**Kick-off: see-through gear robot, a floor toy**

We need a battery-driven toy robot that roams the floor and shows its gears turning behind a clear front. The customer is an importer who supplies a large discount chain. The chain reopens the price every year, so the toy has to earn money at 3.00 dollars wholesale, without cells, and leave something to give away next year. Plan for 200,000 a year.

What it must do:

- Drive on hard indoor floors at 0.1 to 0.25 m/s, and get away from walls and furniture with no help from the child.
- Stop driving at least every 8 seconds and spin on the spot, one full turn or more.
- Show at least 20 turning gears, flash lamps and play a tune.
- Run 3.5 hours on three AA alkaline cells (IEC LR6, up to 14.5 × 50.5 mm), at 4.5 V and 2 W.

Limits:

- It fits a gift box of 240 × 130 × 90 mm inside, standing up.
- It weighs no more than 350 g with cells, for freight.
- It is for ages three and up, to EN 71 and EN 62115. The cells are reached only with a tool, and the fastener stays with its cover. A cell put in backwards does no harm, and neither does a blocked drive.
- It survives five falls from 850 mm without letting small parts loose.
- A light touch does not lay it on its back, even while it spins.

We are a toy moulder with hand assembly. Tools must open straight; the budget allows side-moving cores in one tool only. The benches have screwdrivers, soldering irons and small hand presses, and no adjustment or measuring is done on the line.

---

## What the floor, the box and the price ask

The figure is 116 mm wide, 78 deep and 215 high, and weighs 302 g with cells, or 2.96 N. Three loads size the drive:

- **Driving.** The driven wheels must slip before the motor stalls.
- **Spinning.** Something must turn the whole toy on the spot.
- **Display.** Over twenty gears turn all the time.

At 3.00 dollars I allow one motor, no sensor, no clutch and no bearings beyond moulded bores.

## Escaping walls and spinning with one motor

| Question | Option | At the brief's limits | Result |
|---|---|---|---|
| Leaving a wall | Bumper switch and steered wheels | Needs a switch, an actuator and logic | Too dear |
| | Driven wheels on a free turret | Blocked wheels make the turret swing round | Chosen |
| Spinning | Second motor | Another 17 g can, 20.1 × 15.1 × 25 mm, with driver and plug | Too dear |
| | Foot lowered by a cam | Uses the same motor | Chosen |
| Timing the cam | Its own reduction | 130 to 2.9 rpm is 45:1, at least two more stages | Too many gears |
| | Two rings of nearly equal ratio | One pinion drives both | Chosen |
| Cells | In the legs | The motor stands in one leg; three cells side by side are 44 mm wide, the other leg about 40 | No room |
| | Side by side in the back | 3 × 14.6 mm pitch fits the trunk | Chosen |

## From motor to floor

A 130-size motor stands in the left leg. Three spur stages of module 0.5, 10:36, 12:36 and 12:46, give 41.4:1. The main shaft turns at 5,400 / 41.4 = 130 rpm. With 70% efficiency it gets 0.7 × 41.4 × 0.7 = 20 mN m rated, and 55 mN m at stall.

A crown of 12 teeth on the shaft's foot drives a pinion of 8 on the wheel axle. On 16 mm tyres that gives π × 16 × 196 / 60 = 164 mm/s, or about 220 mm/s at the motor's light-load speed. The turret swivels on the same shaft. When the wheels can't roll, the crown carries the turret round until they can. One axle bearing lets its end float 0.25 mm upward, so that wheel bears little and slips.

I estimate the centre of mass 13 mm behind the turret's axis. The turret then carries about 59% of the weight, 1.75 N. At a friction of 0.6 the wheels slip at 1.05 N × 8 mm × 12/8 = 12.6 mN m on the main shaft. The display takes an estimated 3.6, so the sum of 16 stays below 20.

## The foot that lifts and turns the toy

The foot is a ring around the turret, 2 mm above the floor. A pinion drives it at 12:56 and a cam ring above it at 13:55. Both pairs add up to 68 teeth, so they share one centre distance of 27.2 mm. The rings creep against each other at 130 × (13/55 − 12/56) = 2.9 rpm. Four lobes therefore press the foot down every 5.2 s.

The stroke is 5 mm: 2 through the air and 3 of lift. The foot is on the floor for about 52° of each 90°, or 3.0 s. At 28 rpm that is 1.4 turns.

The lifting ramp rises 3 mm over 30° at 19 mm radius, a slope of 17°. It carries 2.96 N of weight and 1.1 N of return springs. I estimate 18 mN m on the main shaft dry and 9 greased. With the display's share, dry is just above the rated torque, so the cam is greased.

Four lugs carry the toy on the foot. Their square reaches 20 × cos 45° = 14 mm from the axis in every position, just beyond the centre of mass. Three lugs would reach 10 mm, and the toy would fall back. A skid behind each trailing wheel catches it when it is pushed.

## Twenty-two gears in one train

A pinion on top of the main shaft turns a crown on the centre ankle gear, 8:18. From there the train runs up the legs, waist, chest, arms and head: 12 gears of 20 teeth, 8 of 12, the ankle gear and a chest wheel of 46. They are module 1 with 0.2 mm of centre play. Legs and waist form closed loops of six and four gears. Even counts can turn, and a waist pair 7.7 mm off centre lets the teeth meet on both sides.

All sit on one carrier plate. Twenty snap onto split posts, which saves twenty screws. A ring on the carrier backs the ankle gear right behind its crown.

## Materials, and tools that open straight

| Pieces | Material | Process |
|---|---|---|
| Shells, door, base, toe cover, carrier, gearbox, turret, spin foot | ABS | Injection moulding |
| Display gears, chest wheel | ABS in colours | Injection moulding |
| Drive gears, cam ring, lifter | Acetal | Injection moulding |
| Drive and trailing wheels | PP | Injection moulding |
| Tyres | TPE | Injection moulding |
| Two shafts, axle, wheel pins | Steel C10C, nickel-plated | Cold heading; shafts and axle knurled |
| Lifter springs | Stainless 304 | Coiling |
| Cell springs | Spring steel, nickel-plated | Coiling |
| Cell contacts | Steel DC01, nickel-plated | Stamping |
| Board | FR4 | Etched and populated |

At 200,000 a year moulds pay, and a moulded bore costs nothing extra. The shells are 1.4 mm thick and part at the figure's middle plane. Snap barbs have windows under them, so the tool forms them from behind. The axle's bearings are split between turret body and cap. Only the base needs side cores, for the trailing wheels' pin holes.

## Cells, board and leads

The bay's contacts sit behind lips, so a reversed cell's flat end doesn't reach the dimple. The door's screw has a 1.6 mm waist that keeps it in the tab. A 40 × 20 mm board sits on the carrier's back; so far only its sockets are modelled. One resettable fuse of 0.75 A guards the toy. A second holds 0.25 A and trips at 0.5; a stalled motor draws 0.6 A.

Three plugs of 2, 3 and 4 ways can't be swapped. The back shell's leads have a loop, so they can be plugged in before the works is laid down. No wire enters the turret.

Bought parts are motor, switch, 28 mm speaker, six lamps, plugs and sockets, gear pins and screws.

## Building and opening it

1. Load and close the gearbox, press on the top pinion and snap in the motor.
2. Turn it over. Turret, greased cam ring, spin pinion, foot, lifter and springs go on, the base closes the stack, and the toe cover is screwed to it.
3. Stand the loaded carrier in the gearbox case, screw it to the lid and plug in the leads.
4. Lay the works in the back shell, add chest wheel and front, and drive ten shell and three carrier screws from behind.

The user opens only the cell door. For repair, the same thirteen screws free the works.

## Check against the brief

- **Speed 0.1 to 0.25 m/s:** met by calculation on fresh cells, 0.16 to 0.22; to be tested on worn ones.
- **Leaving obstacles:** to be tested; it depends on tyre grip.
- **Spin:** met by calculation on fresh cells, 1.4 turns every 5.2 s. On worn cells the motor must keep 65% of its speed to stay within 8 s; to be tested.
- **Gears, lamps, tune:** gears met, 22 against 20. Six lamps and a speaker are drawn; the sound chip that flashes and plays them isn't in the model yet and must be chosen.
- **3.5 hours at 4.5 V and 2 W:** to be tested; 2 / 4.5 × 3.5 = 1.6 Ah, close to what alkaline cells give.
- **Box:** met, 116 × 78 × 215 mm in 130 × 90 × 240.
- **Mass:** met, 302 g with cells against 350.
- **Cell access:** met by the captive screw; it needs a screwdriver, and its 2.3 mm thread can't be pulled through the tab's 1.85 mm hole.
- **Reversed cell, blocked drive:** the lips are drawn, the fuses still have to be placed on the board; to be tested to the standard.
- **EN 71 and EN 62115:** to be tested.
- **Three LR6 cells:** met; 14.5 mm cells lie at 14.6 mm pitch, and 55.0 mm from dimple to far contact leaves a 50.5 mm cell 4.5 for its spring.
- **Five falls:** to be tested. A rib in the back shell backs up the motor's hooks.
- **Light touch:** to be tested. The raised toy tips back about 9° onto its skids and should stand up when the foot rises.
- **3.00 dollars, 200,000 a year:** not costed. One motor, plain bores, snapped gears and wheel slip instead of a clutch serve it. Pieces, labour and tools must be summed before release, with room for next year's price cut.
- **Straight tools, side cores in one:** met; only the base has them.
- **Hand assembly without adjustment:** no adjustment is needed; pressed gears stop on collars, in blind bores or flush with the motor's shaft. Lamps and speaker are glued by hand. Glue and the cam's grease are not among the benches' means, so this stays open: production must agree to both, or lamps and speaker need snap seats and the cam a lower dry torque.

Two weak spots remain. The centre of mass is only about 1 mm inside the lugs' square. It must be worked out from all pieces' masses; if it lies farther back, the toes need ballast. The skids run 0.6 mm above the floor, so they catch on sills and rugs. They must rise toward the foot's 2 mm, where the toy would tip back about 13°; its recovery from there has to be worked out.

design.py (build123d, millimetres) builds the pieces and their assembly, and ends with product, the parts list, where each made piece names the folder of its shop programs. Its other words: bodies: what moves as one, the first standing still; joins: how the copies of a body hold; joints: a tree, each at 0 in the pose drawn; lifted: off the floor for this move; flexible: thin and springy; couples: gears, screws, belts and cables; followers: pushed along until they touch; rolls: how it runs on the floor; springs: their two ends; cables: drawn only; order: each copy with the way it comes from, and how far; show: about six seconds of the product at work; along: threaded on before the wire is fixed; yearly: how many are made in a year; spec: the ratings, loads, sizes and flows of such a product; drives: what moves each axis; tolerances: datums, sizes and fits that matter, by piece. Part 1 of 3:

FILE: design.py
"""Transparent gear robot: a bump-and-go floor toy with a lifting spin foot, 22 display gears, lamps and a tune."""

import functools
import math

from build123d import *

# X is to the right, Y to the back, Z up. The shells part at y = 0.
# Shells, door, carrier and display gears are drawn lying down: X across, Y up, Z their depth from the parting.


def polar(centre, distance, angle):
    return centre[0] + distance * math.cos(math.radians(angle)), centre[1] + distance * math.sin(math.radians(angle))


def pair(*places):
    """Each place, and its mirror image across the centre line."""
    return [(way * x, z) for x, z in places for way in ((1, -1) if x else (1,))]


def whole(half):
    """A symmetric outline from its right half."""
    return [*half, *((-x, z) for x, z in reversed(half) if x)]


def across(half):
    """A symmetric open line from its right half, which starts on the centre line."""
    return [*((-x, z) for x, z in reversed(half[1:])), *half]


def oval(x, z, wide, high, full=2):
    """An outline round (x, z): an ellipse, or squarer as full rises."""
    ways = [polar((0, 0), 1, angle) for angle in range(0, 360, 45)]
    return [(x + wide / 2 * u / size, z + high / 2 * v / size) for u, v in ways for size in [(abs(u) ** full + abs(v) ** full) ** (1 / full)]]


# ---------------------------------------------------------------- sizes

FRONT, BACK = 1, -1
SKIN = 1.4  # the shells' wall
WALL = 1.5  # door, soles and screw seats
THIN = 1.3  # inner mouldings
DRAFT = 1
FINE = 0.6  # draft in bores and on guides
RELIEF = 0.8  # ribs, rims and pads on the skin
SOLE_Z = 7
GATE_WELL, GATE_DEEP = 2.2, 0.4  # a dimple that keeps a gate's stub under a running face

# Tapping screws 2.3, and the pegs that locate the shells
PILOT, CLEAR, WELL, BOSS = 1.8, 2.6, 4.9, 4.8
SPIGOT, SPIGOT_D = 1.2, 4.6  # the front's bosses stand this far into the back's
FRONT_CORES = {(28.6, 188.5): 12, (27.6, 130.5): 13, (46, 101.5): 8, (29.3, 71): 16.8, (39.3, 30): 10.6}  # each screw, and how deep its boss is cored
SHELL_SCREWS = pair(*FRONT_CORES)
CARRIER_SCREWS, CARRIER_BOSS_Y = pair((38.5, 150), (0, 72.5)), 9
BACK_CORES = {(0, 210.3): 12.5, (21.8, 205.2): 8.5, (37, 163.4): 7.5, (53.8, 103.8): 8, (24.8, 88): 6.5}  # each peg, and how deep its socket is cored
PEGS = pair(*BACK_CORES)

# The skin. Each form: outline, spine, depth in front, depth behind, fullness, and how its depth changes with height.
FORMS = {
    "head": (whole([(0, 169.5), (12, 170), (22, 171.5), (28.5, 176), (31.5, 184), (32, 192), (30, 200.5), (24.5, 207), (15, 210.5), (0, 212)]), [(-7, 189), (7, 189)], 25, 22, 2.8, 0),
    "helmet": (whole([(0, 172), (20, 174), (29, 184), (30, 198), (25, 209.5), (15, 213.5), (0, 214)]), [(-7, 190), (7, 190)], 26.3, 23.3, 2.8, 0),
    "ear": ([(33.5, 190), (33.5, 196), (32.5, 197.5), (28, 197.5), (26, 190), (28, 182.5), (32.5, 182.5), (33.5, 184)], [(32, 190)], 7.5, 7.5, 2.1, 0),
    "neck": (oval(0, 168, 29, 30, 4), [(0, 160), (0, 176)], 15.5, 13, 2.8, 0),
    "collar": (oval(0, 162, 38, 13, 3), [(-4, 163), (4, 163)], 18.5, 15, 3, 0),
    "chest": (whole([(0, 120.5), (14, 119), (24.5, 120.5), (31, 127.5), (34, 137.5), (33.5, 150), (31, 162), (25.5, 167), (14, 167.5), (0, 168)]), [(-5, 143), (5, 143)], 24, 19, 2.9, 0),
    "sternum": (oval(0, 124, 24, 18), [(0, 124)], 22, 0, 5, 0),
    "ledge": ([(25.5, 122.5), (28.3, 130), (29.7, 137.5), (27, 141.5), (18, 141.5), (14, 132), (18, 122.5)], [(22, 129), (22, 135)], 0, 20.3, 6, 0),
    "waist": (whole([(0, 88), (16, 89), (23, 95), (24.5, 104), (25, 113), (27, 122), (26.5, 132), (18, 139), (0, 140)]), [(0, 96), (0, 130)], 20, 18, 2.8, 0),
    "shield": (whole([(0, 91), (6, 93), (11.5, 98.5), (13, 106), (9, 112), (0, 114.5)]), [(0, 104)], 23.5, 0, 5, 0),
    "shoulder": ([(33, 135.5), (41, 138.5), (48, 144), (50.5, 151), (48.5, 159.5), (42.5, 165), (35, 167), (27, 165), (21, 158), (20, 148), (24, 139)], [(34, 151)], 16.5, 15, 2.5, 0),
    "arm": ([(46, 116), (53, 118), (55.5, 126), (54, 136.5), (51, 145.5), (45, 152), (38, 153.5), (32.5, 147), (33.5, 137), (36, 127.5), (38.5, 119)], [(46, 123), (41, 146)], 12.5, 11, 3.4, 0),
    "forearm": ([(46, 101), (51, 97), (55.5, 99.5), (58, 108), (57.5, 117), (56, 125), (52, 127.5), (46, 128), (39.5, 128), (35.5, 124.5), (33.5, 116), (32, 109), (34, 105), (40, 104)], [(45.5, 112), (46, 119)], 14.5, 13, 3, 0),
    "hand": ([(39, 86), (45, 87.5), (50, 92.5), (52.5, 100), (51, 107), (46, 111), (41, 108), (40, 103), (41, 98.5), (40.5, 95.5), (38.5, 94), (36, 95.5), (34.5, 98), (32, 98.5), (29.5, 96), (29.5, 92), (33, 88)], [(45.5, 105), (46.5, 98.5), (45, 93), (41.5, 90.5), (37.5, 90), (34, 92), (32.5, 95)], 9.5, 8, 2.4, 0),
    "thumb": (oval(37, 104, 9, 9.5), [(37, 104)], 10.5, 0, 2.4, 0),
    "hips": (whole([(0, 32), (16, 33), (21, 41), (21, 70), (20, 95), (15, 104), (0, 105)]), [(0, 42), (0, 96)], 17.8, 19.6, 3, -0.06),
    "thigh": ([(16, 52), (27, 53), (31.5, 60), (31, 71), (28, 85), (25, 99), (21.5, 108), (12, 110), (3, 106), (1, 96), (1.5, 80), (2, 66), (6, 55)], [(16.5, 62), (12.5, 102)], 21, 20, 2.6, -0.12),
    "knee": ([(16, 64.5), (23, 65), (27, 69), (27, 76.5), (23, 83), (16, 85.5), (9, 83), (5.5, 76.5), (5, 69), (9, 65)], [(16, 71), (16, 75)], 26, 0, 4.5, -0.12),
    "boot": ([(16, 15), (32, 16), (38.5, 21), (40, 34), (38.5, 50), (36, 63), (34, 73), (29, 78), (17, 78), (6, 77), (0, 70), (-2.5, 55), (-5, 36), (-4, 21), (3, 16)], [(18, 26), (17, 62)], 26.5, 24.5, 2.8, -0.05),
    "ankle": ([(36, 19), (41.5, 20.5), (44.5, 27), (44, 37), (42.5, 47), (38, 50.5), (31, 49), (28, 35), (30, 22)], [(36, 29), (36, 40)], 12.5, 12.5, 3, 0),
    "foot": ([(18, -6), (33, -5), (39.5, 1), (40, 10), (40, 20), (38.5, 30), (35.5, 39), (29, 45.5), (19, 47.5), (8, 46), (-1, 41), (-7, 31), (-10.5, 18), (-11, 6), (-8, -2), (3, -5.5)], [(10, 9), (28, 9)], 44.5, 32, 3, 0),
}
TRUNK = ["head", "neck", "collar", "chest", "waist", "sternum", "shield", "hips"]
ARM = ["shoulder", "arm", "forearm", "hand", "thumb"]
LEG = ["thigh", "boot", "knee", "foot", "ankle"]

# Raised panels that the inside follows: the form, how far it is grown, and the panel's outline.
PANELS = {
    FRONT: [
        ("helmet", 0, whole([(0, 197.5), (9, 198), (14.5, 201), (16.5, 207), (16.5, 214), (15, 220), (0, 222)])),
        ("chest", 1.4, whole([(0, 145), (8, 144), (16, 142), (21, 143), (23.5, 150), (23, 157), (19.5, 161.5), (11, 161), (0, 160.5)])),
    ],
    BACK: [("helmet", 0, whole([(0, 201.5), (9, 202), (15, 204.5), (16.5, 209), (16.5, 215), (15, 220), (0, 222)]))],
}

# Relief on the skin: pads with smooth outlines, plates with straight sides, rims (outer outline and width) and ribs along a line.
SHOULDER_CAP = [(38, 168), (50, 147), (54, 149), (54, 168)]
CUFF = [(34.5, 121.5), (59, 120.5), (59, 123.5), (34.5, 124.5)]
ANKLE_PANEL = (44.5, 35.5), 7, 17, 9  # middle, width, height, and depth to each side of the parting
BOOT_BAND = [(1.8, 47), (10, 48.2), (20, 48.4), (30, 47.5), (35.8, 46), (36.3, 42), (35.8, 38), (32.5, 39.8), (27, 42.2), (18, 43.4), (9, 41.8), (2, 38.6)]
SOLE_BANDS = [(5, 10.3), (11.3, 14.3), (15.3, 18.3)]
PADS = {
    FRONT: [whole([(0, 201.5), (4.5, 203), (7, 207), (7.5, 214), (6, 220), (0, 221)])],
    BACK: [whole([(0, 205.5), (5, 206), (7, 209), (7.5, 215), (6, 220), (0, 221)]), oval(21, 200, 6, 6.5), oval(0, 182.8, 2.8, 2.8), BOOT_BAND],
}
PLATES = {
    FRONT: [SHOULDER_CAP, CUFF, [(35, 128.3), (57, 127.3), (57, 129.3), (35, 130.3)], whole([(0, 90), (9, 95), (17, 98.5), (27.5, 100.5), (27.5, 112), (0, 110.5)])],
    BACK: [SHOULDER_CAP, CUFF, [(32.5, 118.4), (59, 117.4), (59, 119.4), (32.5, 120.4)], whole([(0, 90), (10, 91), (17, 93.5), (21, 96), (27.5, 100.5), (27.5, 112), (0, 112)])],
}
RIMS = {
    FRONT: [
        (whole([(0, 175.5), (12, 176), (21.5, 178), (25.5, 182.5), (26.5, 189), (25.5, 195), (21.5, 198), (17.5, 197), (13, 194.5), (0, 193.5)]), 1.6),  # visor
        (whole([(0, 147.5), (8, 146), (15.5, 144.5), (19.5, 145), (21, 150.5), (20.5, 156), (18, 159), (11, 158.5), (0, 158)]), 1.4),  # breastplate
    ],
    BACK: [(oval(17.5, 32, 14, 14), 2.8)],  # heel
}
RIBS = {
    FRONT: [
        across([(0, 137), (5, 136), (11, 134), (17, 133), (23.5, 135), (28.5, 139.5)]),
        across([(0, 133.5), (5, 132.5), (11, 130.5), (17, 129.5), (24, 132), (29.5, 136)]),
        across([(0, 128.5), (5, 127.5), (10.5, 125.5), (17, 125.2), (22.5, 127)]),
        across([(0, 118.6), (4.5, 119.2), (8.3, 121.3)]),  # sternum
        across([(0, 169.4), (6, 169.4), (11.5, 169.2)]),  # neck
        [(16.5, 95.5), (16, 91), (15, 87.6), (12, 85.2), (8.3, 83)],  # thigh
        [(10, 69.5), (10, 75), (12, 79), (16, 80.5), (20, 79), (22, 75), (22.5, 69.5)],  # knee
        [(3, 39.5), (8, 43), (16, 45), (25, 44.5), (31.5, 40.5), (35, 33.5), (36.8, 25)],  # instep
        [(4.5, 36.8), (9, 39.8), (16, 41.3), (23.5, 41), (28, 38.6), (31.3, 35)],
        [(3, 21), (4, 27), (6.5, 32), (11, 33), (19, 33.5), (27, 33), (30.5, 31), (33.3, 26), (34.5, 21)],  # toe cap
        [(40.5, 108), (45.5, 107.5), (50.5, 104.5)],  # wrist
        [(53, 102), (53.6, 107), (55.3, 111.5)],  # forearm's guard
    ],
    BACK: [
        [(27.6, 200), (28.4, 196.3), (28.7, 192.4)],  # temple
        [(14.6, 88), (14.2, 84.8), (11.5, 82.4), (6.5, 80.6)],  # thigh
        [(5, 67.5), (16, 67), (25, 68)],  # calf
    ],
}
RIB_WIDE = 1.3
BUCKLE, BUCKLE_D, BUCKLE_TOP, BUCKLE_RINGS = (0, 104.3), 20, 24.2, (1.4, 3.9, 6.4, 8.9)
GRILLE_BARS = [(0, 196, 8.5, 0), (0, 191, 6.5, 0), (0, 186.8, 4.5, 0), (9, 193.3, 6.3, 7), (8.2, 188.8, 6, 7)]  # x, z, length, slant

# Display gears: module 1, on centres that leave 0.2 of play
SMALL, MEDIUM, CHEST = 12, 20, 46
MESH_PLAY = 0.2
POST_D, POST_BORE, POST_SLIT, BARB_D, BARB_WIDE = 5, 5.25, 1.4, 5.8, 2.9
CHEST_POST_D, CHEST_BORE, CHEST_DOME = 6.7, 7, 18.5
CARRIER_FACE, CARRIER_BACK = -0.5, -2
HUB_FOOT, HUB_TOP, TEETH_FOOT, WEB_TOP, TEETH_TOP = -0.3, 6.2, 2, 3.6, 5
BARB_FOOT, BARB_TOP = 6.4, 8.4
ANKLE_Z = 45.8
# Each gear: its driver, teeth, distance from the centre line, above (1) or below (-1) the driver, colours left and right
TRAIN = {
    "knee": ("ankle", MEDIUM, 12, 1, "purple", "pink"),
    "outer ankle": ("knee", MEDIUM, 25.1, -1, "pink", "blue"),
    "thigh": ("knee", MEDIUM, 12, 1, "blue", "purple"),
    "belt": ("thigh", MEDIUM, 0, 1, "yellow", "yellow"),
    "waist": ("belt", SMALL, 7.7, 1, "purple", "purple"),
    "chest": ("waist", CHEST, 0, 1, "pink", "pink"),
    "shoulder": ("chest", MEDIUM, 32, 1, "green", "green"),
    "upper arm": ("shoulder", SMALL, 43.5, -1, "pink", "pink"),
    "elbow": ("upper arm", SMALL, 45.8, -1, "orange", "orange"),
    "forearm": ("elbow", SMALL, 47.6, -1, "purple", "purple"),
    "neck": ("chest", MEDIUM, 0, 1, "yellow", "yellow"),
    "eye": ("neck", MEDIUM, 14.2, 1, "orange", "orange"),
}


def mesh_angle(at, count, angle, other_at, other_count):
    """The angle at which a gear stands so that it meshes with the one given."""
    way = math.degrees(math.atan2(other_at[1] - at[1], other_at[0] - at[0]))
    return (way + 180 - (180 - (way - angle) * count) / other_count) % (360 / other_count)


def display_gears():
    """Each display gear by name: its driver, place, teeth, angle and colour."""
    gears = {"ankle": (None, (0, ANKLE_Z), MEDIUM, 0, "orange")}
    for name, (driver, count, x, way, *colours) in TRAIN.items():
        for hand, sign, colour in zip(("left ", "right "), (-1, 1), colours):
            mate = driver if driver in gears else hand + driver
            _, at, mate_count, angle, _ = gears[mate]
            place = sign * x, at[1] + way * math.sqrt(((count + mate_count) / 2 + MESH_PLAY) ** 2 - (sign * x - at[0]) ** 2)
            gears.setdefault(hand + name if x else name, (mate, place, count, mesh_angle(at, mate_count, angle, place, count), colour))
    return gears


GEARS = display_gears()
CHEST_AT = GEARS["chest"][1]
SNAP_POSTS = [at for name, (_, at, *_) in GEARS.items() if name not in ("ankle", "chest")]

# Lamps: place, and depth of the flange's front
LAMPS = [(CHEST_AT, 7), ((0, 203.8), 4.2), *((at, CARRIER_BACK) for at in pair((45.6, 150.3), (20.8, 72.3)))]
LAMP_HOLE = 3.1

# The carrier stands on two tenoned legs in the gearbox case, and is screwed to a fork on the lid, behind the ankle gear
CARRIER_FOOT_Z, CARRIER_LEG_X, CARRIER_LEG_WIDE, TENON_WIDE = 35.2, 30, 6, 3.6
FORK_AT, FORK_Y, FORK_WIDE = (8, 39.5), 7, 7.6

# Cell bay for three IEC LR6 (AA) cells, 14.5 x 50.5 at most
CELL_PITCH, CELL_LONG, CELL_Y = 14.6, 50.3, 12.5
BAY_Z, BAY_WIDE, BAY_LONG, BAY_FLOOR, DECK = 129.7, 44.4, 57, 5.3, 21.5
CONTACT_T, CONTACT_WIDE, CONTACT_HIGH, CONTACT_TAB = 0.38, 12, 12, 3
DIMPLE_D, DIMPLE, CONTACT_BARB = 2, 0.8, 0.25  # a dimple meets a plus pole or centres a spring; the groove's lips keep a reversed cell off it
CONTACT_OUT = 28.3  # from the middle of the bay to the back of a contact
CELLS = [(-CELL_PITCH, -1), (0, 1), (CELL_PITCH, -1)]  # place across, and the end of the bay that the minus pole faces
MARK_WIDE, MARK_LONG, MARK_LINE, MARK_DEEP = 9, 28, 0.9, 0.3  # a cell's outline and poles in the bay's floor
CELL_SPRING = 2 * (CONTACT_OUT - CONTACT_T) - DIMPLE - CELL_LONG
DOOR_FOOT, DOOR_TOP, DOOR_WIDE, DOOR_LUG_X, DOOR_SLIDE = 100, 160, 48.4, 12, 1.8
DOOR_SCREW, DOOR_SEAT, DOOR_LUG_Y = (0, 172.3), 17.6, 18.3
# The door's screw is captive: its waist slides in the tab, and its thread draws back into a sleeve, clear of the shell
CAPTIVE_LONG, CAPTIVE_THREAD, CAPTIVE_WAIST, SLEEVE_D, SLEEVE_END = 12, 5, 1.6, 5, 12.4

# Speaker in the head, board on the carrier's back behind the thighs
SPEAKER_AT, SPEAKER_Y, SPEAKER_D = (0, 193.6), 13, 28
BOARD_Z, BOARD_Y, BOARD_WIDE, BOARD_HIGH, BOARD_T, BOARD_HOLES = 86.8, 7, 40, 20, 1.2, pair((15.5, 1.5))
BOARD_SCREWS = [(x, BOARD_Z + y) for x, y in BOARD_HOLES]
# JST PH side-entry sockets along the board's lower edge: place across, seen from behind, and ways; no plug fits another's socket
SOCKETS = {"shell": (-9, 4), "motor": (7, 2), "switch": (15, 3)}
WAY_PITCH, SOCKET_DEEP, SOCKET_HIGH, SOCKET_PINS, PLUG_IN, PLUG_OUT = 2, 7.6, 4.8, 6.25, 5, 1.85

# Drive: tooth counts and places in plan
FINE_M, COARSE_M = 0.5, 0.8
MOTOR_TEETH, CLUSTER_BIG, CLUSTER_SMALL, MAIN_TEETH = 10, 36, 12, 46
PINION_TEETH, TURRET_CROWN, ANKLE_CROWN = 8, 12, 18
FOOT_PINION, FOOT_TEETH, CAM_PINION, CAM_TEETH = 12, 56, 13, 55
SHAFT_D, SHAFT_LEAD, RUN_BORE, GEAR_BORE, SLIP_BORE = 2, 0.3, 2.2, 2.15, 2.1
SEAT_D, COLLAR_D, COLLAR = 2.4, 3.6, 0.6  # a gear in mid-shaft passes over the end's knurl onto a wider seat, and stops on a collar
KNURL_FIT = 0.08
PRESS_BORE, SEAT_BORE = SHAFT_D - KNURL_FIT, SEAT_D - KNURL_FIT
PLAIN_BORE, PIN_BORE = 1.95, 1.98  # presses on 2 mm steel: in acetal, and in ABS, which cracks sooner
PLAIN_BORE_BAND = [-0.035, 0.03]  # the motor's shaft is smooth, so its pinion holds by this fit alone
MAIN_AT = (0, -11)
SPIN_WAY, SPIN_CENTRES = 55, COARSE_M * (FOOT_PINION + FOOT_TEETH) / 2
MAIN_CENTRES = FINE_M * (CLUSTER_SMALL + MAIN_TEETH) / 2
SPIN_AT = polar(MAIN_AT, SPIN_CENTRES, SPIN_WAY)
SECOND_AT = polar(MAIN_AT, MAIN_CENTRES, SPIN_WAY + math.degrees(math.acos(SPIN_CENTRES / 2 / MAIN_CENTRES)))
FIRST_AT = polar(SECOND_AT, FINE_M * (CLUSTER_SMALL + CLUSTER_BIG) / 2, 142)
MOTOR_AT = polar(FIRST_AT, FINE_M * (MOTOR_TEETH + CLUSTER_BIG) / 2, 175)
MOTOR_D, MOTOR_FLATS, MOTOR_LONG, MOTOR_CAP, MOTOR_SHAFT = 20.1, 15.1, 25, 5, 9

# Drive: heights above the floor
BASE_TOP, FLANGE_FOOT, FLANGE_TOP = 8.4, 9.1, 10.5
CASE_FOOT, CASE_TOP = 23.7, 25.1
THRUST, THRUST_BOSS, FACE, WHEEL_GAP = 0.2, 0.3, 1.8, 1.1  # end play, a gear's thrust boss, its face width, and the gap between wheels that overlap
CLUSTER_STEP = THRUST_BOSS + FACE + WHEEL_GAP
CLUSTER_HIGH, GEAR_HIGH = CLUSTER_STEP + FACE + THRUST_BOSS, 4
MAIN_GEAR_Z = SECOND_Z = CASE_TOP + THRUST
FIRST_Z = SECOND_Z + FACE + WHEEL_GAP
LOW_ROOF, MID_ROOF, HIGH_ROOF = MAIN_GEAR_Z + GEAR_HIGH + COLLAR + THRUST, SECOND_Z + CLUSTER_HIGH + THRUST, FIRST_Z + CLUSTER_HIGH + THRUST
MOTOR_Z, CRADLE_TOP, TOP_PINION_Z = 37.5, 46.5, 36
MOTOR_PINION_Z, MOTOR_PINION_LONG = MOTOR_Z - MOTOR_SHAFT, 5.2  # pressed flush with the shaft's end
FIRST_PIN_Z, SECOND_PIN_Z, GEAR_PIN_LONG = 25, 22.3, 10
MAIN_SHAFT_Z, MAIN_SHAFT_LONG, SPIN_SHAFT_Z, SPIN_SHAFT_LONG = 13.3, 26, 17.4, 15.5
SPIN_PINION_Z, SPIN_PINION_STEP, SPIN_PINION_TOP, STUB_D, STUB_LONG, STUB_BOSS_TOP = 11, 19, 23.4, 4.4, 3.7, 10
ROW_FLANGE_D, ROW_FLANGE = 12.4, 1.2  # between the spin pinion's two rows of teeth
CASE_SCREWS, LID_SCREWS = pair((21, -30), (31.2, 5.6)), [(-24, -1.5), (25, -3.5)]
TOE_SCREWS, TOE_BOSS_Z, STUDS = pair((29, -27)), 21, pair((30.7, -34.3))

# Spin foot, its cam and its lifter
FOOT_R, FOOT_Z, STROKE = 20, 2, 5
FOOT_TEETH_Z, FOOT_TOP, FOOT_TEETH_TOP = 15, 17, 17.9
GUIDE_R, GUIDE_FOOT, CAM_TOP, CAM_BEAD, LOBES = 18.1, 4, 23.6, 0.5, 4  # the toy's centre of mass stays between the lugs as they turn
# A lobe, by angle and depth, as a lug meets it: steep while the foot is in the air, 17 degrees while it lifts the toy, a dwell, and the way down
LOBE = [(37, 0), (26, FOOT_Z), (-4, STROKE), (-10, STROKE), (-37, 0)]
LIFTER_FOOT, LIFTER_ROOF, LIFTER_X, LIFTER_CUP, LIFTER_BORE = 13.6, 20.8, 27.9, 6.7, 2.85
LIFTER_POSTS = pair((LIFTER_X, MAIN_AT[1]))
CUP_WAY_D, CUP_WAY_LEAD = 10.4, 12  # a tapered way for each of the lifter's cups, past the base's rim

# Turret and wheels
AXLE_Z, AXLE_LONG, WHEEL_X, WHEEL_WIDE, TURRET_R = 8, 26, 9.2, 4.8, 16
RIM_D, RIM_RIB, RIM_RIB_WIDE, TYRE_WIDE, TYRE_STRETCH = 12.6, 0.4, 0.8, 3, 0.05
TURRET_WIDE, TURRET_LONG, TURRET_ROOF, TURRET_FOOT, TURRET_SCREWS = 17.8, 25, 17.2, 2.4, [(0, 9), (0, -9)]
CASE_BOSS_Z, TURRET_NECK_TOP, THRUST_RING_D = 21.7, 21.4, 17.6
AXLE_PINION_X, PINION_LONG = 2.8, 4.5
TRAIL_WHEELS, TRAIL_D, TRAIL_WIDE, TRAIL_PIN, TRAIL_HOUSING_Z = pair((28.3, 20.8)), 10, 4, 8, 3
SKID_Y, SKID_Z, SKID_WIDE = 31.6, 0.6, 5  # behind each trailing wheel a skid catches the toy if it tips back off its spin foot
SWITCH_AT, SWITCH_LONG, SWITCH_WIDE, SWITCH_HIGH, SWITCH_TRAVEL = (-11, 19.3), 12.7, 6.9, 8, 4

# The opening in the soles that the base fills, and the base's flange above it
WINDOW_X, WINDOW_FRONT, WINDOW_BACK = 34, -37.5, 28
FLANGE = whole([(0, -39.5), (5, -41.5), (10, -42), (29, -42), (32.5, -39), (35.3, -32), (36.8, -20), (37.5, 0), (37, 14), (35.5, 24), (33, 28.7), (29, 29.7), (9, 29.7), (0, 28.3)])

TOE_BACK, HOOD_D, HOOD_TOP = -0.2, 11.8, 42.3
# The blue toe cover, in plan. Each form: outline, spine, height, fullness.
TOE_FORMS = {
    "toe": ([(18, -39.3), (28, -39), (33.3, -35), (35.5, -26), (36.5, -12), (36.5, 4), (33, 14), (18, 16), (3, 14), (-2, 2), (-2, -20), (-0.5, -31), (3, -37), (9, -39)], [(18, -21), (18, 4)], 24.5, 4.5),
    "bridge": (oval(0, -13, 40, 49.5, 3), [(0, -18), (0, -6)], 23, 3.3),
    "hood": (oval(0, -8, 22, 22, 2.4), [(0, -10), (0, -6)], 26.5, 6),
}


# ---------------------------------------------------------------- features


def slope(angle):
    return math.tan(math.radians(angle))


def pins(places, d, start, end, draft=DRAFT):
    """Round features, d across at start and narrowing toward end."""
    high = abs(end - start)
    planes = [Plane((*at, start), x_dir=(1, 0, 0), z_dir=(0, 0, end - start)) for at in places]
    return [Solid.make_cone(d / 2, d / 2 - high * slope(draft), high, plane) if draft else Solid.make_cylinder(d / 2, high, plane) for plane in planes]


def blocks(places, wide, long, start, end, r=0, draft=DRAFT):
    """Rectangular features with corner radius r, wide x long at start and narrowing toward end."""
    wires = []
    for z, less in ((start, 0), (end, abs(end - start) * slope(draft))):
        wire = Wire.make_rect(wide - 2 * less, long - 2 * less, Plane.XY.offset(z))
        wires.append(wire.fillet_2d(r - less, wire.vertices()) if r else wire)
    block = Solid.make_loft(wires, ruled=True)
    return [block.moved(Pos(*at)) for at in places]


def turned(profile, at=(0, 0), mode=Mode.ADD):
    """Revolves the (radius, z) profile about the upright through at."""
    with BuildSketch(Plane((*at, 0), x_dir=(1, 0, 0), z_dir=(0, -1, 0))) as section:
        Polygon(*profile, align=None)
    revolve(section.sketch, Axis((*at, 0), (0, 0, 1)), mode=mode)


def bore(d, start, end, lead=SHAFT_LEAD):
    """A through bore on the axis, with a lead-in at both ends."""
    turned([(0, start), (d / 2 + lead, start), (d / 2, start + lead), (d / 2, end - lead), (d / 2 + lead, end), (0, end)], mode=Mode.SUBTRACT)


def holes(places, d, start, end, draft=0, lead=SHAFT_LEAD):
    """Holes with a lead-in at start."""
    return [hole.fuse(mouth) for hole, mouth in zip(pins(places, d, start, end, draft), pins(places, d + 2 * lead, start, start + math.copysign(lead + 0.15, end - start), 45))]


def pilots(places, start, end):
    """Pilot holes for the tapping screws."""
    return holes(places, PILOT + 0.05, start, end, FINE, 0.225)


def gate_well(at, z, way):
    """Sinks the dimple for a gate into the face at z, up (1) or down (-1)."""
    add(pins([at], GATE_WELL, z, z + way * GATE_DEEP, 15), mode=Mode.SUBTRACT)


def hooks(at, way, root, wide, inner, outer, catch, top):
    """Two snap hooks that face each other across at, along way. They stand solid from inner to outer until their windows are cut up to catch."""
    found = []
    for side in (1, -1):
        with BuildSketch(Plane((*at, 0), x_dir=Vector(way) * side, z_dir=Vector(way).cross(Vector(0, 0, side))), mode=Mode.PRIVATE) as hook:
            back = outer - (top - root) * slope(FINE)
            Polygon((inner, root), (outer, root), (back, top), (back - 0.8, top), (inner, catch + 0.4), align=None)
        found.append(Solid.extrude(hook.sketch.face().moved(Pos(Vector(way).cross(Vector(0, 0, -wide)))), Vector(way).cross(Vector(0, 0, 2 * wide))))
    band = blocks([at], *((3 * outer, wide) if way[0] else (wide, 3 * outer)), root, top, draft=FINE)[0]
    return [hook & band for hook in found]


def flattened(at, d, flats, start, end):
    """The outline of the motor's can, narrowing toward end."""
    return pins([at], d, start, end, FINE)[0] & blocks([at], d + 2, flats, start, end, draft=FINE)[0]


def shrunk(outline, inset):
    """The corners of a closed outline, each moved inward by inset."""
    corners = [Vector(x, z) for x, z in outline]
    sides = [b - a for a, b in zip(corners, [*corners[1:], corners[0]])]
    up = Vector(0, 0, math.copysign(1, sum(p.cross(side).Z for p, side in zip(corners, sides))))
    ways = [(a / a.length**2 + b / b.length**2).normalized() for a, b in zip([sides[-1], *sides], sides)]
    return [p + up.cross(way) * inset for p, way in zip(corners, ways)]


def arcs(points, outline):
    """The smooth closed curve through points as cubic arcs of four poles, paced by the sides of outline."""
    count = len(points)
    spans = [math.dist(outline[k], outline[(k + 1) % count]) for k in range(count)]
    rates = [(points[(k + 1) % count] - points[k]) / spans[k] for k in range(count)]
    ways = [(rates[k - 1] * spans[k] + rates[k] * spans[k - 1]) / (spans[k - 1] + spans[k]) for k in range(count)]
    return [[points[k], points[k] + ways[k] * (0.35 * spans[k]), points[n] - ways[n] * (0.35 * spans[k]), points[n]] for k in range(count) for n in [(k + 1) % count]]


def closed(rings, outline):
    """The solid whose flank flows through the rings of poles, flat at both ends."""
    rows = [arcs(ring, outline) for ring in rings]
    ends = [Face(Wire([Edge.make_bezier(*poles) for poles in row])) for row in (rows[0], rows[-1])]
    return Solid(Shell([*ends, *(Face.make_bezier_surface(list(patch)) for patch in zip(*rows))]))


def nearest(spine, point):
    knots = [Vector(x, z) for x, z in spine]
    feet = [a + (b - a) * min(max((point - a).dot(b - a) / (b - a).length ** 2, 0), 1) for a, b in zip(knots, knots[1:])]
    return min(feet or knots, key=lambda foot: (foot - point).length)


def dome(outline, spine, depth, full, rise=0, inset=0):
    """A rounded body that draws in from its outline toward its spine as it rises to depth; inset shrinks it all round."""
    edge, middle, bulge = shrunk(outline, inset), sum(z for _, z in spine) / len(spine), (8 * 0.5 ** (1 / full) - 4) / 3
    roots, rings = [nearest(spine, point) for point in edge], []
    for wide, high in ((1, 0), (1, bulge), (bulge - 0.08, 0.985), (0.25, 1)):
        leans = [min(slope(2 * DRAFT) * depth / (point - root).length, 0.3) for point, root in zip(edge, roots)]
        ring = [root + (point - root) * (wide * (1 - lean * high)) for point, root, lean in zip(edge, roots, leans)]
        rings.append([Vector(p.X, p.Y, high * (depth - inset + rise * (p.Y - middle))) for p in ring])
    return closed(rings, outline)


def pad(outline, inset=0, start=0, end=33, draft=DRAFT):
    """A smooth outline drawn up from start to end, where it has its size."""
    return closed([[p + Vector(0, 0, z) for p in shrunk(outline, inset - (end - z) * slope(draft))] for z in (start, end)], outline)


def plate(outline, start=0, end=30, draft=DRAFT):
    """A straight-sided outline, which has its size at start and narrows toward end."""
    corners = [Vector(x, z) for x, z in outline]
    way = math.copysign(1, sum(a.cross(b).Z for a, b in zip(corners, [*corners[1:], corners[0]])))
    normals = [Vector(0, 0, way).cross(b - a).normalized() for a, b in zip(corners, [*corners[1:], corners[0]])]
    moved = [p + (m + n) * (abs(end - start) * slope(draft) / (1 + m.dot(n))) for p, m, n in zip(corners, [normals[-1], *normals], normals)]
    return Solid.make_loft([Wire.make_polygon([(p.X, p.Y, z) for p in ring]) for ring, z in ((corners, start), (moved, end))], ruled=True)


def rib(path, start=0, end=30):
    """A rib along a smooth line, RIB_WIDE at end and wider toward start."""
    line, count, wires = Edge.make_spline([Vector(x, z) for x, z in path]), 3 * len(path), []
    for z in (start, end):
        more = (end - z) * slope(FINE)
        sides = []
        for way in (1, -1):
            points = [line.position_at(k / count) + Vector(0, 0, way).cross(line.tangent_at(k / count)) * (RIB_WIDE / 2 + more) + Vector(0, 0, z) for k in range(count + 1)]
            points[0] -= line.tangent_at(0) * more
            points[-1] += line.tangent_at(1) * more
            sides.append(points[::way])
        flanks = [Edge.make_spline(side, parameters=list(range(count + 1))) for side in sides]
        wires.append(Wire([flanks[0], Edge.make_line(sides[0][-1], sides[1][0]), flanks[1], Edge.make_line(sides[1][-1], sides[0][0])]))
    return Solid.make_loft(wires, ruled=True)


def twin(shape):
    """A feature that lies off the centre line and its mirror image, or a central one alone."""
    return [shape] if abs(shape.center().X) < 1 else [shape, shape.mirror(Plane.YZ)]


def joined(bodies):
    return functools.reduce(lambda a, b: a.fuse(b), bodies)


def spur(module, count, thinner, crest, angle=0):
    """The outline of an involute gear, 20 degrees, with a tooth at angle; the last crest of each tooth, in modules, is rounded off."""
    pitch = module * count / 2
    base, root, tip = pitch * math.cos(math.radians(20)), pitch - 1.25 * module, pitch + module
    roll = lambda r: math.degrees(math.tan(turn := math.acos(min(base / r, 1))) - turn)
    half = lambda r: math.degrees((math.pi * module - 2 * thinner) / (4 * pitch)) + roll(pitch) - roll(r)
    low, high, edges = max(base, root), tip - crest * module, []
    for k in range(count):
        middle, step = angle + k * 360 / count, 360 / count
        point = lambda r, side: polar((0, 0), r, middle + side * half(r))
        for side in (-1, 1):
            edges.append(Edge.make_three_point_arc(point(low, side), point(0.55 * low + 0.45 * high, side), point(high, side)))
            if low > root:
                edges.append(Edge.make_line(point(root, side), point(low, side)))
        edges.append(Edge.make_three_point_arc(point(high, -1), point(tip, 0), point(high, 1)))
        edges.append(Edge.make_line(point(root, 1), polar((0, 0), root, middle + step - half(root))))
    face = Face(Wire(edges))
    return face if face.normal_at().Z > 0 else -face


def toothed(module, count, start, end):
    """Display gears have rounded tips; the drive's flanks run out to the tip."""
    thinner, crest = {1: (0.1, 0.1), COARSE_M: (0.1, 0), FINE_M: (0.05, 0)}[module]
    extrude(spur(module, count, thinner, crest).moved(Pos(0, 0, start)), end - start, dir=(0, 0, 1))


def crown_teeth(count, pitch_z):
    """Face teeth of the coarse module that point to +Z, for the pinion of 8 teeth."""
    m, pitch = COARSE_M, COARSE_M * count / 2
    flanks = []
    for r, tip, root in ((pitch - 0.3 * m, 0.38 * m, 0.9 * m), (pitch + 1.4 * m, 0.16 * m, 1.5 * m)):
        flanks.append(Wire.make_polygon([(r, -root, pitch_z - 1.3 * m), (r, root, pitch_z - 1.3 * m), (r - 0.05, tip, pitch_z + 0.9 * m), (r - 0.05, -tip, pitch_z + 0.9 * m)]))
    with PolarLocations(0, count):
        add(Solid.make_loft(flanks, ruled=True))


# ---------------------------------------------------------------- shells and door


@functools.cache
def form(name, side, inset=0):
    outline, spine, front, back, full, rise = FORMS[name]
    return dome(outline, spine, front if side == FRONT else back, full, rise, inset)


@functools.cache
def skin(side, inset):
    """The figure's front or back half as one solid."""
    names = [name for name in FORMS if side == FRONT or FORMS[name][3]]
    panels = [form(name, side, inset - grown) & pad(outline, inset, -1) for name, grown, outline in PANELS[side]]
    trunk, arm, leg = (joined([form(name, side, inset) for name in group if name in names]) for group in (TRUNK, ARM, LEG))
    ears = twin(form("ear", side, inset)) if inset <= 0 else []
    ledges = twin(form("ledge", side, inset)) if side == BACK else []  # beside the door
    return joined([trunk, *panels, *ears, *ledges, *twin(arm), joined(twin(leg))])


def grille(shorter, high, below, start, end, r=0):
    """The grille's bars on the right and in the middle, or the slots that lie below them."""
    return [blocks([(0, -below)], long - shorter, high, start, end, r)[0].moved(Pos(x, z) * Rot(0, 0, slant)) for x, z, long, slant in GRILLE_BARS]


def relief(side):
    """Pads, plates, rims and the bands of the soles: a layer of even height on the skin."""
    at, wide, high, deep = ANKLE_PANEL
    marks = [pad(outline, 0, -1) for outline in PADS[side]] + [plate(outline, -1) for outline in PLATES[side]] + blocks([at], wide, high, -1, deep)
    marks += [pad(outline, 0, -1) - pad(outline, rim, -2, 34, -FINE) for outline, rim in RIMS[side]]
    marks += [blocks([(0, (low + high) / 2)], 90, high - low, -1, 46, draft=FINE)[0] for low, high in SOLE_BANDS]
    if side == BACK:
        marks += grille(0, 2, 0, 14, 26, 0.9)
    marks = [copy for mark in marks for copy in twin(mark)]
    return skin(side, -RELIEF) & Compound(marks)


def bead(side, path):
    """A rib with a round crest that follows the skin along a smooth line."""
    line, count, r, sections = Edge.make_spline([Vector(x, z) for x, z in path]), 2 * len(path), RIB_WIDE / 2, []
    for k in range(count + 1):
        at = line.position_at(k / count)
        crest = max(point.Z for point, _ in skin(side, 0).find_intersection_points(Axis(at, (0, 0, 1)))) + RELIEF
        shoulder, foot = crest - r, r + crest * slope(FINE)
        with BuildLine(Plane(at, x_dir=Vector(0, 0, 1).cross(line.tangent_at(k / count)), z_dir=line.tangent_at(k / count)), mode=Mode.PRIVATE) as section:
            Polyline((-r, shoulder), (-foot, 1), (foot, 1), (r, shoulder))
            ThreePointArc((r, shoulder), (0, crest - 0.05), (-r, shoulder))
        sections.append(Wire(section.line.edges()))
    return Solid.make_loft(sections)


def beads(side):
    return [copy for path in RIBS[side] for copy in twin(bead(side, path))]


def under_sole(inset=0):
    """All that lies below the drafted underside of the shells."""
    return blocks([(0, SOLE_Z + inset - 20)], 120, 40, 0, 50, draft=-FINE)[0]


def sole_window(depth):
    """The opening in a shell's underside that the base fills."""
    with BuildPart() as window:
        with BuildSketch(Plane.XZ.offset(-FLANGE_TOP)):
            Polygon(*whole([(0, 0), (WINDOW_X + depth * slope(FINE), 0), (WINDOW_X, depth), (0, depth)]), align=None)
        extrude(amount=6, dir=(0, -1, 0))
        fillet(window.edges().filter_by(Axis.Y).group_by(Axis.Z)[-1], 3.5)
        add(under_sole(), mode=Mode.SUBTRACT)
    return window.part


def base_ledges(start, end):
    """Ledges in toes or heels that bear on the base's flange"""
    return blocks(pair((19, FLANGE_TOP + 0.8)), 16, 1.4, end, start)


@functools.cache
def front_outside():
    with BuildPart() as outside:
        add([skin(FRONT, 0), *relief(FRONT).solids()])
        add(beads(FRONT))
        add(pins([BUCKLE], BUCKLE_D, 15, BUCKLE_TOP, 2 * DRAFT))
        for r in BUCKLE_RINGS:
            turned([(r - 0.7, BUCKLE_TOP), (r + 0.7, BUCKLE_TOP), (r + 0.25, BUCKLE_TOP + RELIEF), (r - 0.25, BUCKLE_TOP + RELIEF)], BUCKLE)
        add(under_sole(), mode=Mode.SUBTRACT)
    return outside.part


def front_spigots():
    """What the front has beyond the parting: the ends of its bosses, and its pegs."""
    return pins(SHELL_SCREWS, SPIGOT_D, 0, -SPIGOT) + pins(PEGS, 1.6, 0, -2.5, 3)


@functools.cache
def front_room():
    with BuildPart() as room:
        add(skin(FRONT, SKIN))
        add(pins([BUCKLE], BUCKLE_D - 2 * SKIN, 15, BUCKLE_TOP - SKIN, 2 * DRAFT))
        add(under_sole(WALL), mode=Mode.SUBTRACT)
        add(sole_window(-WINDOW_FRONT))
        add(pins(SHELL_SCREWS, SPIGOT_D, 0, 28, -FINE) + pins(PEGS, 3, 0, 28, -FINE) + base_ledges(40.6, 46), mode=Mode.SUBTRACT)
        add(pins([CHEST_AT], CHEST_BORE + 2.6, CHEST_DOME + 0.5, 28, -DRAFT)[0] - pins([CHEST_AT], CHEST_BORE + 0.4, CHEST_DOME, 29)[0], mode=Mode.SUBTRACT)  # keeps the chest wheel on its post
        add([pilot for at, deep in FRONT_CORES.items() for pilot in pilots(pair(at), -SPIGOT, deep)])
    return room.part


def make_front_shell():
    with BuildPart() as shell:
        add(front_outside())
        add(front_spigots())
        add(front_room(), mode=Mode.SUBTRACT)
    return shell.part


def contact_places():
    """Each cell contact in the back shell's frame: its middle across, its width, and the end of the bay that it stands at."""
    return [(end * x, wide, end) for end in (1, -1) for x, wide in ((CELL_PITCH / 2, CELL_PITCH + CONTACT_WIDE), (-CELL_PITCH, CONTACT_WIDE))]


def cell_bay():
    """The room for the cells, with a wedging groove for each contact"""
    lip = BAY_FLOOR + 8
    with BuildPart() as bay:
        add(blocks([(0, BAY_Z)], BAY_WIDE, BAY_LONG, DECK, BAY_FLOOR, 0.8, FINE))
        add(blocks([(0, BAY_Z + end * (CONTACT_OUT + 1)) for end in (1, -1)], 50, 4.9, BAY_FLOOR, lip, draft=FINE), mode=Mode.SUBTRACT)
        for x, wide, end in contact_places():
            add(blocks([(x, BAY_Z + end * (CONTACT_OUT - CONTACT_T / 2))], wide + 0.1, CONTACT_T + 0.1, lip, BAY_FLOOR, draft=FINE))
            add(blocks([(x, BAY_Z + end * (CONTACT_OUT - 1.3))], wide - 2.4, 2.2, lip, BAY_FLOOR, draft=FINE))
        with BuildSketch(Plane.XY.offset(BAY_FLOOR)):  # which way each cell lies
            for x, end in CELLS:
                with Locations(Location((x, BAY_Z), 90 + 90 * end)):
                    Rectangle(MARK_WIDE, MARK_LONG)
                    Rectangle(MARK_WIDE - 2 * MARK_LINE, MARK_LONG - 2 * MARK_LINE, mode=Mode.SUBTRACT)
                    with Locations((0, MARK_LONG / 2)):
                        Rectangle(MARK_WIDE / 3, 2 * MARK_LINE, align=(Align.CENTER, Align.MIN))
                    with Locations((0, MARK_LONG / 3), (0, -MARK_LONG / 3)):
                        Rectangle(MARK_WIDE / 2, MARK_LINE)
                    with Locations((0, MARK_LONG / 3)):
                        Rectangle(MARK_LINE, MARK_WIDE / 2)
        extrude(amount=MARK_DEEP, dir=(0, 0, -1))
    return bay.part


SLEEVE_WELL, CAPTIVE_TIP = (0, DOOR_SCREW[1] + DOOR_SLIDE / 2), DOOR_SEAT + WALL - CAPTIVE_LONG


@functools.cache
def back_hollows():
    """What is sunk into the back from outside."""
    hollows = [cell_bay(), *pins(SHELL_SCREWS, WELL, SPIGOT + WALL, 30, -FINE), *pins(CARRIER_SCREWS, WELL, CARRIER_BOSS_Y + WALL, 30, -FINE)]
    hollows += blocks(pair((DOOR_LUG_X, DOOR_FOOT + 1)), 5.6, 2.6, DECK, DECK - 3.5)  # notches for the door's lugs
    hollows += blocks([(0, DOOR_SCREW[1] - 1)], 8.9, 15, DOOR_SEAT, 26, 4.3, -DRAFT)  # pocket for the door's tab
    hollows += blocks([SLEEVE_WELL], SLEEVE_D + 0.7, SLEEVE_D + 0.7 + DOOR_SLIDE, DOOR_SEAT, SLEEVE_END - 0.1, 2.7)  # the tab's sleeve slides in it
    hollows += [slot for right in grille(1, 1.2, 2, 24, 18) for slot in twin(right)]  # sound slots under the bars
    return hollows + pilots([DOOR_SCREW], SLEEVE_END - 0.1, CAPTIVE_TIP - 0.7)


@functools.cache
def back_outside():
    with BuildPart() as outside:
        add([skin(BACK, 0), *relief(BACK).solids()])
        add(beads(BACK))
        add(blocks([(0, 128.1)], DOOR_WIDE, 63.3, 3, DECK, 3, DRAFT))  # the deck that the door lies on
        add(blocks([(0, 168)], 12, 24, 3, DOOR_SEAT, 5.5))  # the seat of its tab
        add(rib([(5.2, 163), (5.2, 168), (5.2, 174), (3.7, 178), (0, 179.6), (-3.7, 178), (-5.2, 174), (-5.2, 168), (-5.2, 163)], 12, DOOR_SEAT + 2.4))
        add(blocks(pair((6.3, 165.6)), 1.9, 10, 12, DOOR_SEAT + 2))  # cheeks beside the tab
        add(under_sole(), mode=Mode.SUBTRACT)
        add(back_hollows(), mode=Mode.SUBTRACT)
    return outside.part

@functools.cache
def back_room():
    motor_top = MOTOR_Z + MOTOR_LONG
    with BuildPart() as room:
        add(skin(BACK, SKIN))
        add(blocks([(0, DOOR_FOOT + 1)], 44, 6, 10, DECK - WALL, 1.5) + blocks([(0, 168)], 9, 20, 3, DOOR_SEAT - WALL, 4))
        add(under_sole(WALL), mode=Mode.SUBTRACT)
        add(sole_window(WINDOW_BACK))
        add(blocks([(0, DOOR_SCREW[1] - 1)], 11.5, 17.6, DOOR_SEAT - WALL, 26, 5.6, -DRAFT), mode=Mode.SUBTRACT)
        add(blocks([(0, BAY_Z)], BAY_WIDE + 2.5, BAY_LONG + 2.5, BAY_FLOOR - WALL, 25, 2, -FINE), mode=Mode.SUBTRACT)
        add(pins(SHELL_SCREWS, WELL + 2.5, 0, 30, -FINE) + pins(CARRIER_SCREWS, WELL + 2.5, CARRIER_BOSS_Y - SPIGOT, 30, -FINE) + pins(PEGS, 3.9, 0, 28, -FINE), mode=Mode.SUBTRACT)
        add(blocks(pair((BAY_WIDE / 2 + 2, SHELL_SCREWS[2][1])), 2.4, 5, BAY_FLOOR - WALL + 0.3, 25, draft=-FINE), mode=Mode.SUBTRACT)  # ties the chest's bosses to the bay
        add(blocks([(0, SLEEVE_WELL[1] + 0.4)], SLEEVE_D + 3, SLEEVE_D + 3.8 + DOOR_SLIDE, SLEEVE_END - WALL, 20, 3, -DRAFT), mode=Mode.SUBTRACT)
        add(pins([DOOR_SCREW], BOSS, CAPTIVE_TIP - 1.9, 20, -FINE) + base_ledges(26.5, 34), mode=Mode.SUBTRACT)
        add(blocks([(-MOTOR_AT[0], motor_top + 0.8)], 9, 1.2, MOTOR_AT[1] + 3.6, 28, draft=-FINE), mode=Mode.SUBTRACT)  # backs up the motor's hooks in a fall
        seat = pins([SPEAKER_AT], SPEAKER_D + 2.4, SPEAKER_Y - 1.5, 24, -FINE)[0].cut(*pins([SPEAKER_AT], SPEAKER_D + 0.2, 10, SPEAKER_Y), *pins([SPEAKER_AT], SPEAKER_D - 1.4, 10, 25))
        add(seat, mode=Mode.SUBTRACT)
        add(pins(SHELL_SCREWS, SPIGOT_D + 0.4, 0, SPIGOT) + pins(SHELL_SCREWS, CLEAR, 0, SPIGOT + WALL, 0))
        add([socket for at, deep in BACK_CORES.items() for socket in pins(pair(at), 1.9, 0, deep, FINE)])
        add(pins(CARRIER_SCREWS, BOSS + 0.5, CARRIER_BOSS_Y - SPIGOT, CARRIER_BOSS_Y, 10) + pins(CARRIER_SCREWS, CLEAR, CARRIER_BOSS_Y, CARRIER_BOSS_Y + WALL, 0))  # sockets for the carrier's bosses
        add(blocks([(x, BAY_Z + end * (CONTACT_OUT - 0.5)) for x, wide, end in contact_places() if wide == CONTACT_WIDE], CONTACT_TAB + 0.4, 1.1, BAY_FLOOR - WALL, BAY_FLOOR))
    return room.part


def make_back_shell():
    with BuildPart() as shell:
        add(back_outside())
        add(back_room(), mode=Mode.SUBTRACT)
    return shell.part


PACK_AT, PACK_WIDE, PACK_HIGH, PACK_TOP, DISC_AT = (0, 118.3), 37, 32, 29, (12.5, 148.7)


def make_battery_door():
    face, yoke, middle = DECK + WALL, DECK + WALL + 0.9, (0, (DOOR_FOOT + DOOR_TOP) / 2)
    with BuildPart() as door:
        add(blocks([middle], DOOR_WIDE, DOOR_TOP - DOOR_FOOT, DECK, face, 3.5, 3))
        add(plate(whole([(0, 135.5), (3.3, 135.5), (6.8, 139.6), (17, 139.6), (19.8, 137), (19.8, 120), (23.2, 118), (23.2, 156), (20.8, 158.6), (0, 158.6)]), face, yoke, 20))
        add(blocks(pair((9.2, DISC_AT[1])), 6.6, 10, yoke, yoke - 0.6, 0.4, 10), mode=Mode.SUBTRACT)  # an oblong field beside each disc
        add(pins(pair(DISC_AT), 10.4, face, face + 1.6, 12))
        add(blocks(pair((DOOR_LUG_X, PACK_AT[1] - PACK_HIGH / 2)), 6.5, 3, face, PACK_TOP - 2.6, 1, 10))  # the pack's feet
        tanks = [body.moved(Pos(0, 0, DECK)) for body in twin(dome(oval(11.3, 131, 13.5, 16, 3), [(11.3, 131)], 6, 3))]
        pack = blocks([PACK_AT], PACK_WIDE, PACK_HIGH, DECK, PACK_TOP, 4, 3)[0]
        add([pack.fillet(2.5, pack.edges().group_by(Axis.Z)[-1]), *tanks])
        room = blocks([PACK_AT], PACK_WIDE - 2 * WALL, PACK_HIGH - 2 * WALL, DECK, PACK_TOP - WALL, 2.5, 3)[0]
        add([room.fillet(1, room.edges().group_by(Axis.Z)[-1]), *(body.moved(Pos(0, 0, DECK)) for body in twin(dome(oval(11.3, 131, 13.5, 16, 3), [(11.3, 131)], 6, 3, inset=WALL)))], mode=Mode.SUBTRACT)
        add(blocks([(0, 114)], PACK_WIDE - 2, 1.2, PACK_TOP - 1, CELL_Y + 7.4, draft=FINE) + blocks([(0, 146)], PACK_WIDE - 2, 1.1, DECK, CELL_Y + 7.4))  # ribs that keep the cells down
        add(blocks(pair((BAY_WIDE / 2 - 0.8, BAY_Z)), 1.1, 40, DECK, DECK - 2))  # lips that centre it
        add(blocks(pair((DOOR_LUG_X, DOOR_FOOT + 1)), 5, 2, DECK, DOOR_LUG_Y, draft=0) + blocks(pair((DOOR_LUG_X, DOOR_FOOT - 0.3)), 5, 2.6, DECK - WALL - 0.25, DOOR_LUG_Y, draft=0))  # lugs
        add(blocks([(0, DOOR_TOP + 0.55)], 8.4, WALL, DOOR_SEAT, yoke, draft=FINE) + blocks([(0, DOOR_TOP - 1)], 8.2, 3, DECK, yoke, draft=0))
        with BuildSketch(Plane.YZ, mode=Mode.PRIVATE) as fall:  # the tab's raised sides
            Polygon((DOOR_TOP + 1, DOOR_SEAT), (DOOR_TOP + 1, yoke), (DOOR_TOP + 3, yoke), (DOOR_SCREW[1], DOOR_SEAT + 2.4), (DOOR_SCREW[1], DOOR_SEAT), align=None)
        wedge = Solid.extrude(fall.sketch.face().moved(Pos(-5, 0)), (10, 0, 0))
        add([side & wedge for side in blocks(pair((3.5, DOOR_TOP + 7)), 1.2, 14, DOOR_SEAT, yoke + 1, draft=FINE)])
        with BuildSketch(Plane.XY.offset(DOOR_SEAT)) as tab:
            with Locations(DOOR_SCREW):
                Circle(4.2)
                Rectangle(8.4, DOOR_SCREW[1] - DOOR_TOP, align=(Align.CENTER, Align.MAX))
            with Locations((0, DOOR_TOP + 4)):  # the window at its root
                Rectangle(5, 4.4, mode=Mode.SUBTRACT)
        extrude(tab.sketch, WALL)
        add(pins([DOOR_SCREW], SLEEVE_D, DOOR_SEAT, SLEEVE_END, FINE))
        add(holes([DOOR_SCREW], CLEAR + 0.1, SLEEVE_END, DOOR_SEAT, FINE, 0.2), mode=Mode.SUBTRACT)
        add(pilots([DOOR_SCREW], DOOR_SEAT + WALL, DOOR_SEAT), mode=Mode.SUBTRACT)  # the screw taps through once, and stays
    return door.part


# ---------------------------------------------------------------- carrier and display gears

BROW = whole([(0, 185.3), (2, 185.3), (2.2, 193), (5.5, 198.5), (11, 200.9), (17.5, 200.7), (21.4, 198.5), (24.2, 195), (26, 196), (23, 200.5), (19, 203.8), (16.5, 206), (10, 207.8), (3, 207.8), (0, 207)])
BROW_ROOM = whole([(0, 187), (0.8, 187), (1, 193.5), (4.7, 199.6), (10.8, 202.2), (16.8, 202.2), (15.8, 204.8), (9.8, 206.5), (3.2, 206.5), (0, 205.9)])
CARRIER_RAILS = [[(19.5, 100), (21.5, 94.5), (22.5, 91.5)], [(25, 82.5), (25.5, 79), (26.5, 76)], [(30.5, 65.5), (31.5, 62), (32.5, 59)], [(38, 121), (37, 115), (36, 109.5)], [(40, 160.3), (43.3, 158), (45.3, 154)]]
BROW_HIGH, WAIST_BLOCKS, ANKLE_RING = 5.5, pair((18.8, 115.5)), 16.4


def barb_windows():
    """The windows through which the steel under each post's barbs comes"""
    return blocks([(x + way * (POST_D / 2 + 0.3), z) for x, z in SNAP_POSTS for way in (1, -1)], 2, BARB_WIDE + 0.3, CARRIER_BACK, BARB_FOOT, draft=FINE)


def snap_post():
    r, barb = POST_D / 2, BARB_D / 2
    with BuildPart() as post:
        with BuildSketch(Plane.XZ):  # two barbs, with a ramp for the gear's hub
            Polygon(*whole([(0, BARB_FOOT), (barb + 0.3, BARB_FOOT), (r - 0.5, BARB_TOP), (0, BARB_TOP)]), align=None)
        extrude(amount=BARB_WIDE / 2, both=True)
        Cylinder(barb, 3 * BARB_TOP, mode=Mode.INTERSECT)
        add(pins([(0, 0)], POST_D, CARRIER_FACE, BARB_TOP - 0.4, FINE))
        add(blocks([(0, 0)], POST_SLIT, 8, BARB_TOP, CARRIER_FACE, draft=FINE), mode=Mode.SUBTRACT)
    return post.part


def make_gear_carrier():
    ankle = GEARS["ankle"][1]
    with BuildPart() as carrier:
        with BuildSketch(Plane.XY.offset(CARRIER_BACK)):  # the figure's outline, inside the shells
            for name in ("head", "neck", "chest", "waist", "hips", "shoulder", "arm", "forearm", "thigh", "boot"):
                outline = FORMS[name][0]
                face = Face(Wire([Edge.make_bezier(*poles) for poles in arcs(shrunk(outline, WALL + 0.5), outline)]))
                add([side if side.normal_at().Z > 0 else -side for side in twin(face)])
            with Locations((0, CARRIER_FOOT_Z)):
                Rectangle(100, 40, align=(Align.CENTER, Align.MAX), mode=Mode.SUBTRACT)
            with Locations(*pair((46, 101))):
                Rectangle(32, 11, mode=Mode.SUBTRACT)
            with Locations(*SHELL_SCREWS):
                Circle(WELL / 2 + 1.6, mode=Mode.SUBTRACT)
            with Locations(*PEGS):
                Circle(2.4, mode=Mode.SUBTRACT)
            with Locations(*pair((CARRIER_LEG_X, CASE_TOP))):  # legs and their tenons
                Rectangle(CARRIER_LEG_WIDE, 12, align=(Align.CENTER, Align.MIN))
                Polygon(*whole([(TENON_WIDE / 2 - 0.6, -2.6), (TENON_WIDE / 2, -1.6), (TENON_WIDE / 2, 0)]), align=None)
        extrude(amount=CARRIER_FACE - CARRIER_BACK)
        add([plate(BROW, CARRIER_FACE, BROW_HIGH), *blocks(WAIST_BLOCKS, 5.6, 7.5, CARRIER_FACE, 6, 0.6), *(side for path in CARRIER_RAILS for side in twin(rib(path, CARRIER_FACE, 4)))])
        add([plate(BROW_ROOM, CARRIER_BACK, BROW_HIGH - THIN), *blocks(WAIST_BLOCKS, 3.2, 5.1, CARRIER_BACK, 4.7)], mode=Mode.SUBTRACT)
        add([plate([polar(LAMPS[1][0], 3.2, angle) for angle in range(0, 360, 60)], BROW_HIGH, BROW_HIGH + 0.6, 20), *pins(pair((5.8, 205)), 2.6, BROW_HIGH, BROW_HIGH + 0.5, 30)])  # the brow's badge and studs
        add(pins([ankle], ANKLE_RING, CARRIER_FACE, TEETH_FOOT - 0.05)[0] - pins([ankle], ANKLE_RING - 2.4, TEETH_FOOT, CARRIER_FACE)[0])  # bears the ankle gear right behind its crown
        add(pins([FORK_AT], BOSS, CARRIER_BACK, -FORK_Y) + pins(BOARD_SCREWS, BOSS, CARRIER_BACK, -BOARD_Y))
        add(pilots([FORK_AT], -FORK_Y, CARRIER_BACK + 0.3) + pilots(BOARD_SCREWS, -BOARD_Y, CARRIER_BACK + 0.4), mode=Mode.SUBTRACT)
        with Locations(*SNAP_POSTS):
            add(snap_post())
        add(barb_windows(), mode=Mode.SUBTRACT)
        add(pins([ankle], POST_D, CARRIER_FACE, BARB_FOOT, FINE) + pins([CHEST_AT], CHEST_POST_D + 0.1, CARRIER_FACE, 8.3, FINE) + pins(CARRIER_SCREWS, BOSS, CARRIER_BACK, -CARRIER_BOSS_Y))
        add(pilots([ankle], BARB_FOOT, CARRIER_FACE) + pilots(CARRIER_SCREWS, -CARRIER_BOSS_Y, CARRIER_BACK) + pins([CHEST_AT], 4.4, CARRIER_BACK, LAMPS[0][1]), mode=Mode.SUBTRACT)
        add([hole for at, seat in LAMPS for hole in pins([at], LAMP_HOLE, seat, seat + 2, 0)], mode=Mode.SUBTRACT)
    return carrier.part


def hub(d):
    """A display gear's hub, with a lead-in for the post's barbs."""
    turned([(0, HUB_FOOT), (d / 2 - 0.1, HUB_FOOT), (d / 2, TEETH_FOOT), (d / 2, TEETH_TOP), (d / 2 - 0.1, HUB_TOP), (0, HUB_TOP)])
    turned([(0, HUB_FOOT), (POST_BORE / 2 + 0.4, HUB_FOOT), (POST_BORE / 2, HUB_FOOT + 0.6), (POST_BORE / 2 - 0.06, HUB_TOP), (0, HUB_TOP)], mode=Mode.SUBTRACT)


def make_medium_gear():
    with BuildPart() as gear:
        toothed(1, MEDIUM, TEETH_FOOT, TEETH_TOP)
        add(pins([(0, 0)], 15, TEETH_TOP, WEB_TOP, 8), mode=Mode.SUBTRACT)  # sunk web
        with BuildSketch():  # six windows
            Circle(7)
            Circle(4.2, mode=Mode.SUBTRACT)
            with PolarLocations(5, 6):
                Rectangle(6, 2.5, mode=Mode.SUBTRACT)
        extrude(amount=TEETH_TOP, mode=Mode.SUBTRACT)
        hub(7.8)
    return gear.part


def make_small_gear():
    with BuildPart() as gear:
        toothed(1, SMALL, TEETH_FOOT, TEETH_TOP)
        hub(7.8)
    return gear.part


CHEST_MARK_R, CHEST_MARK_WAY, CHEST_MARK_TOP = 12.4, 63, 14.6
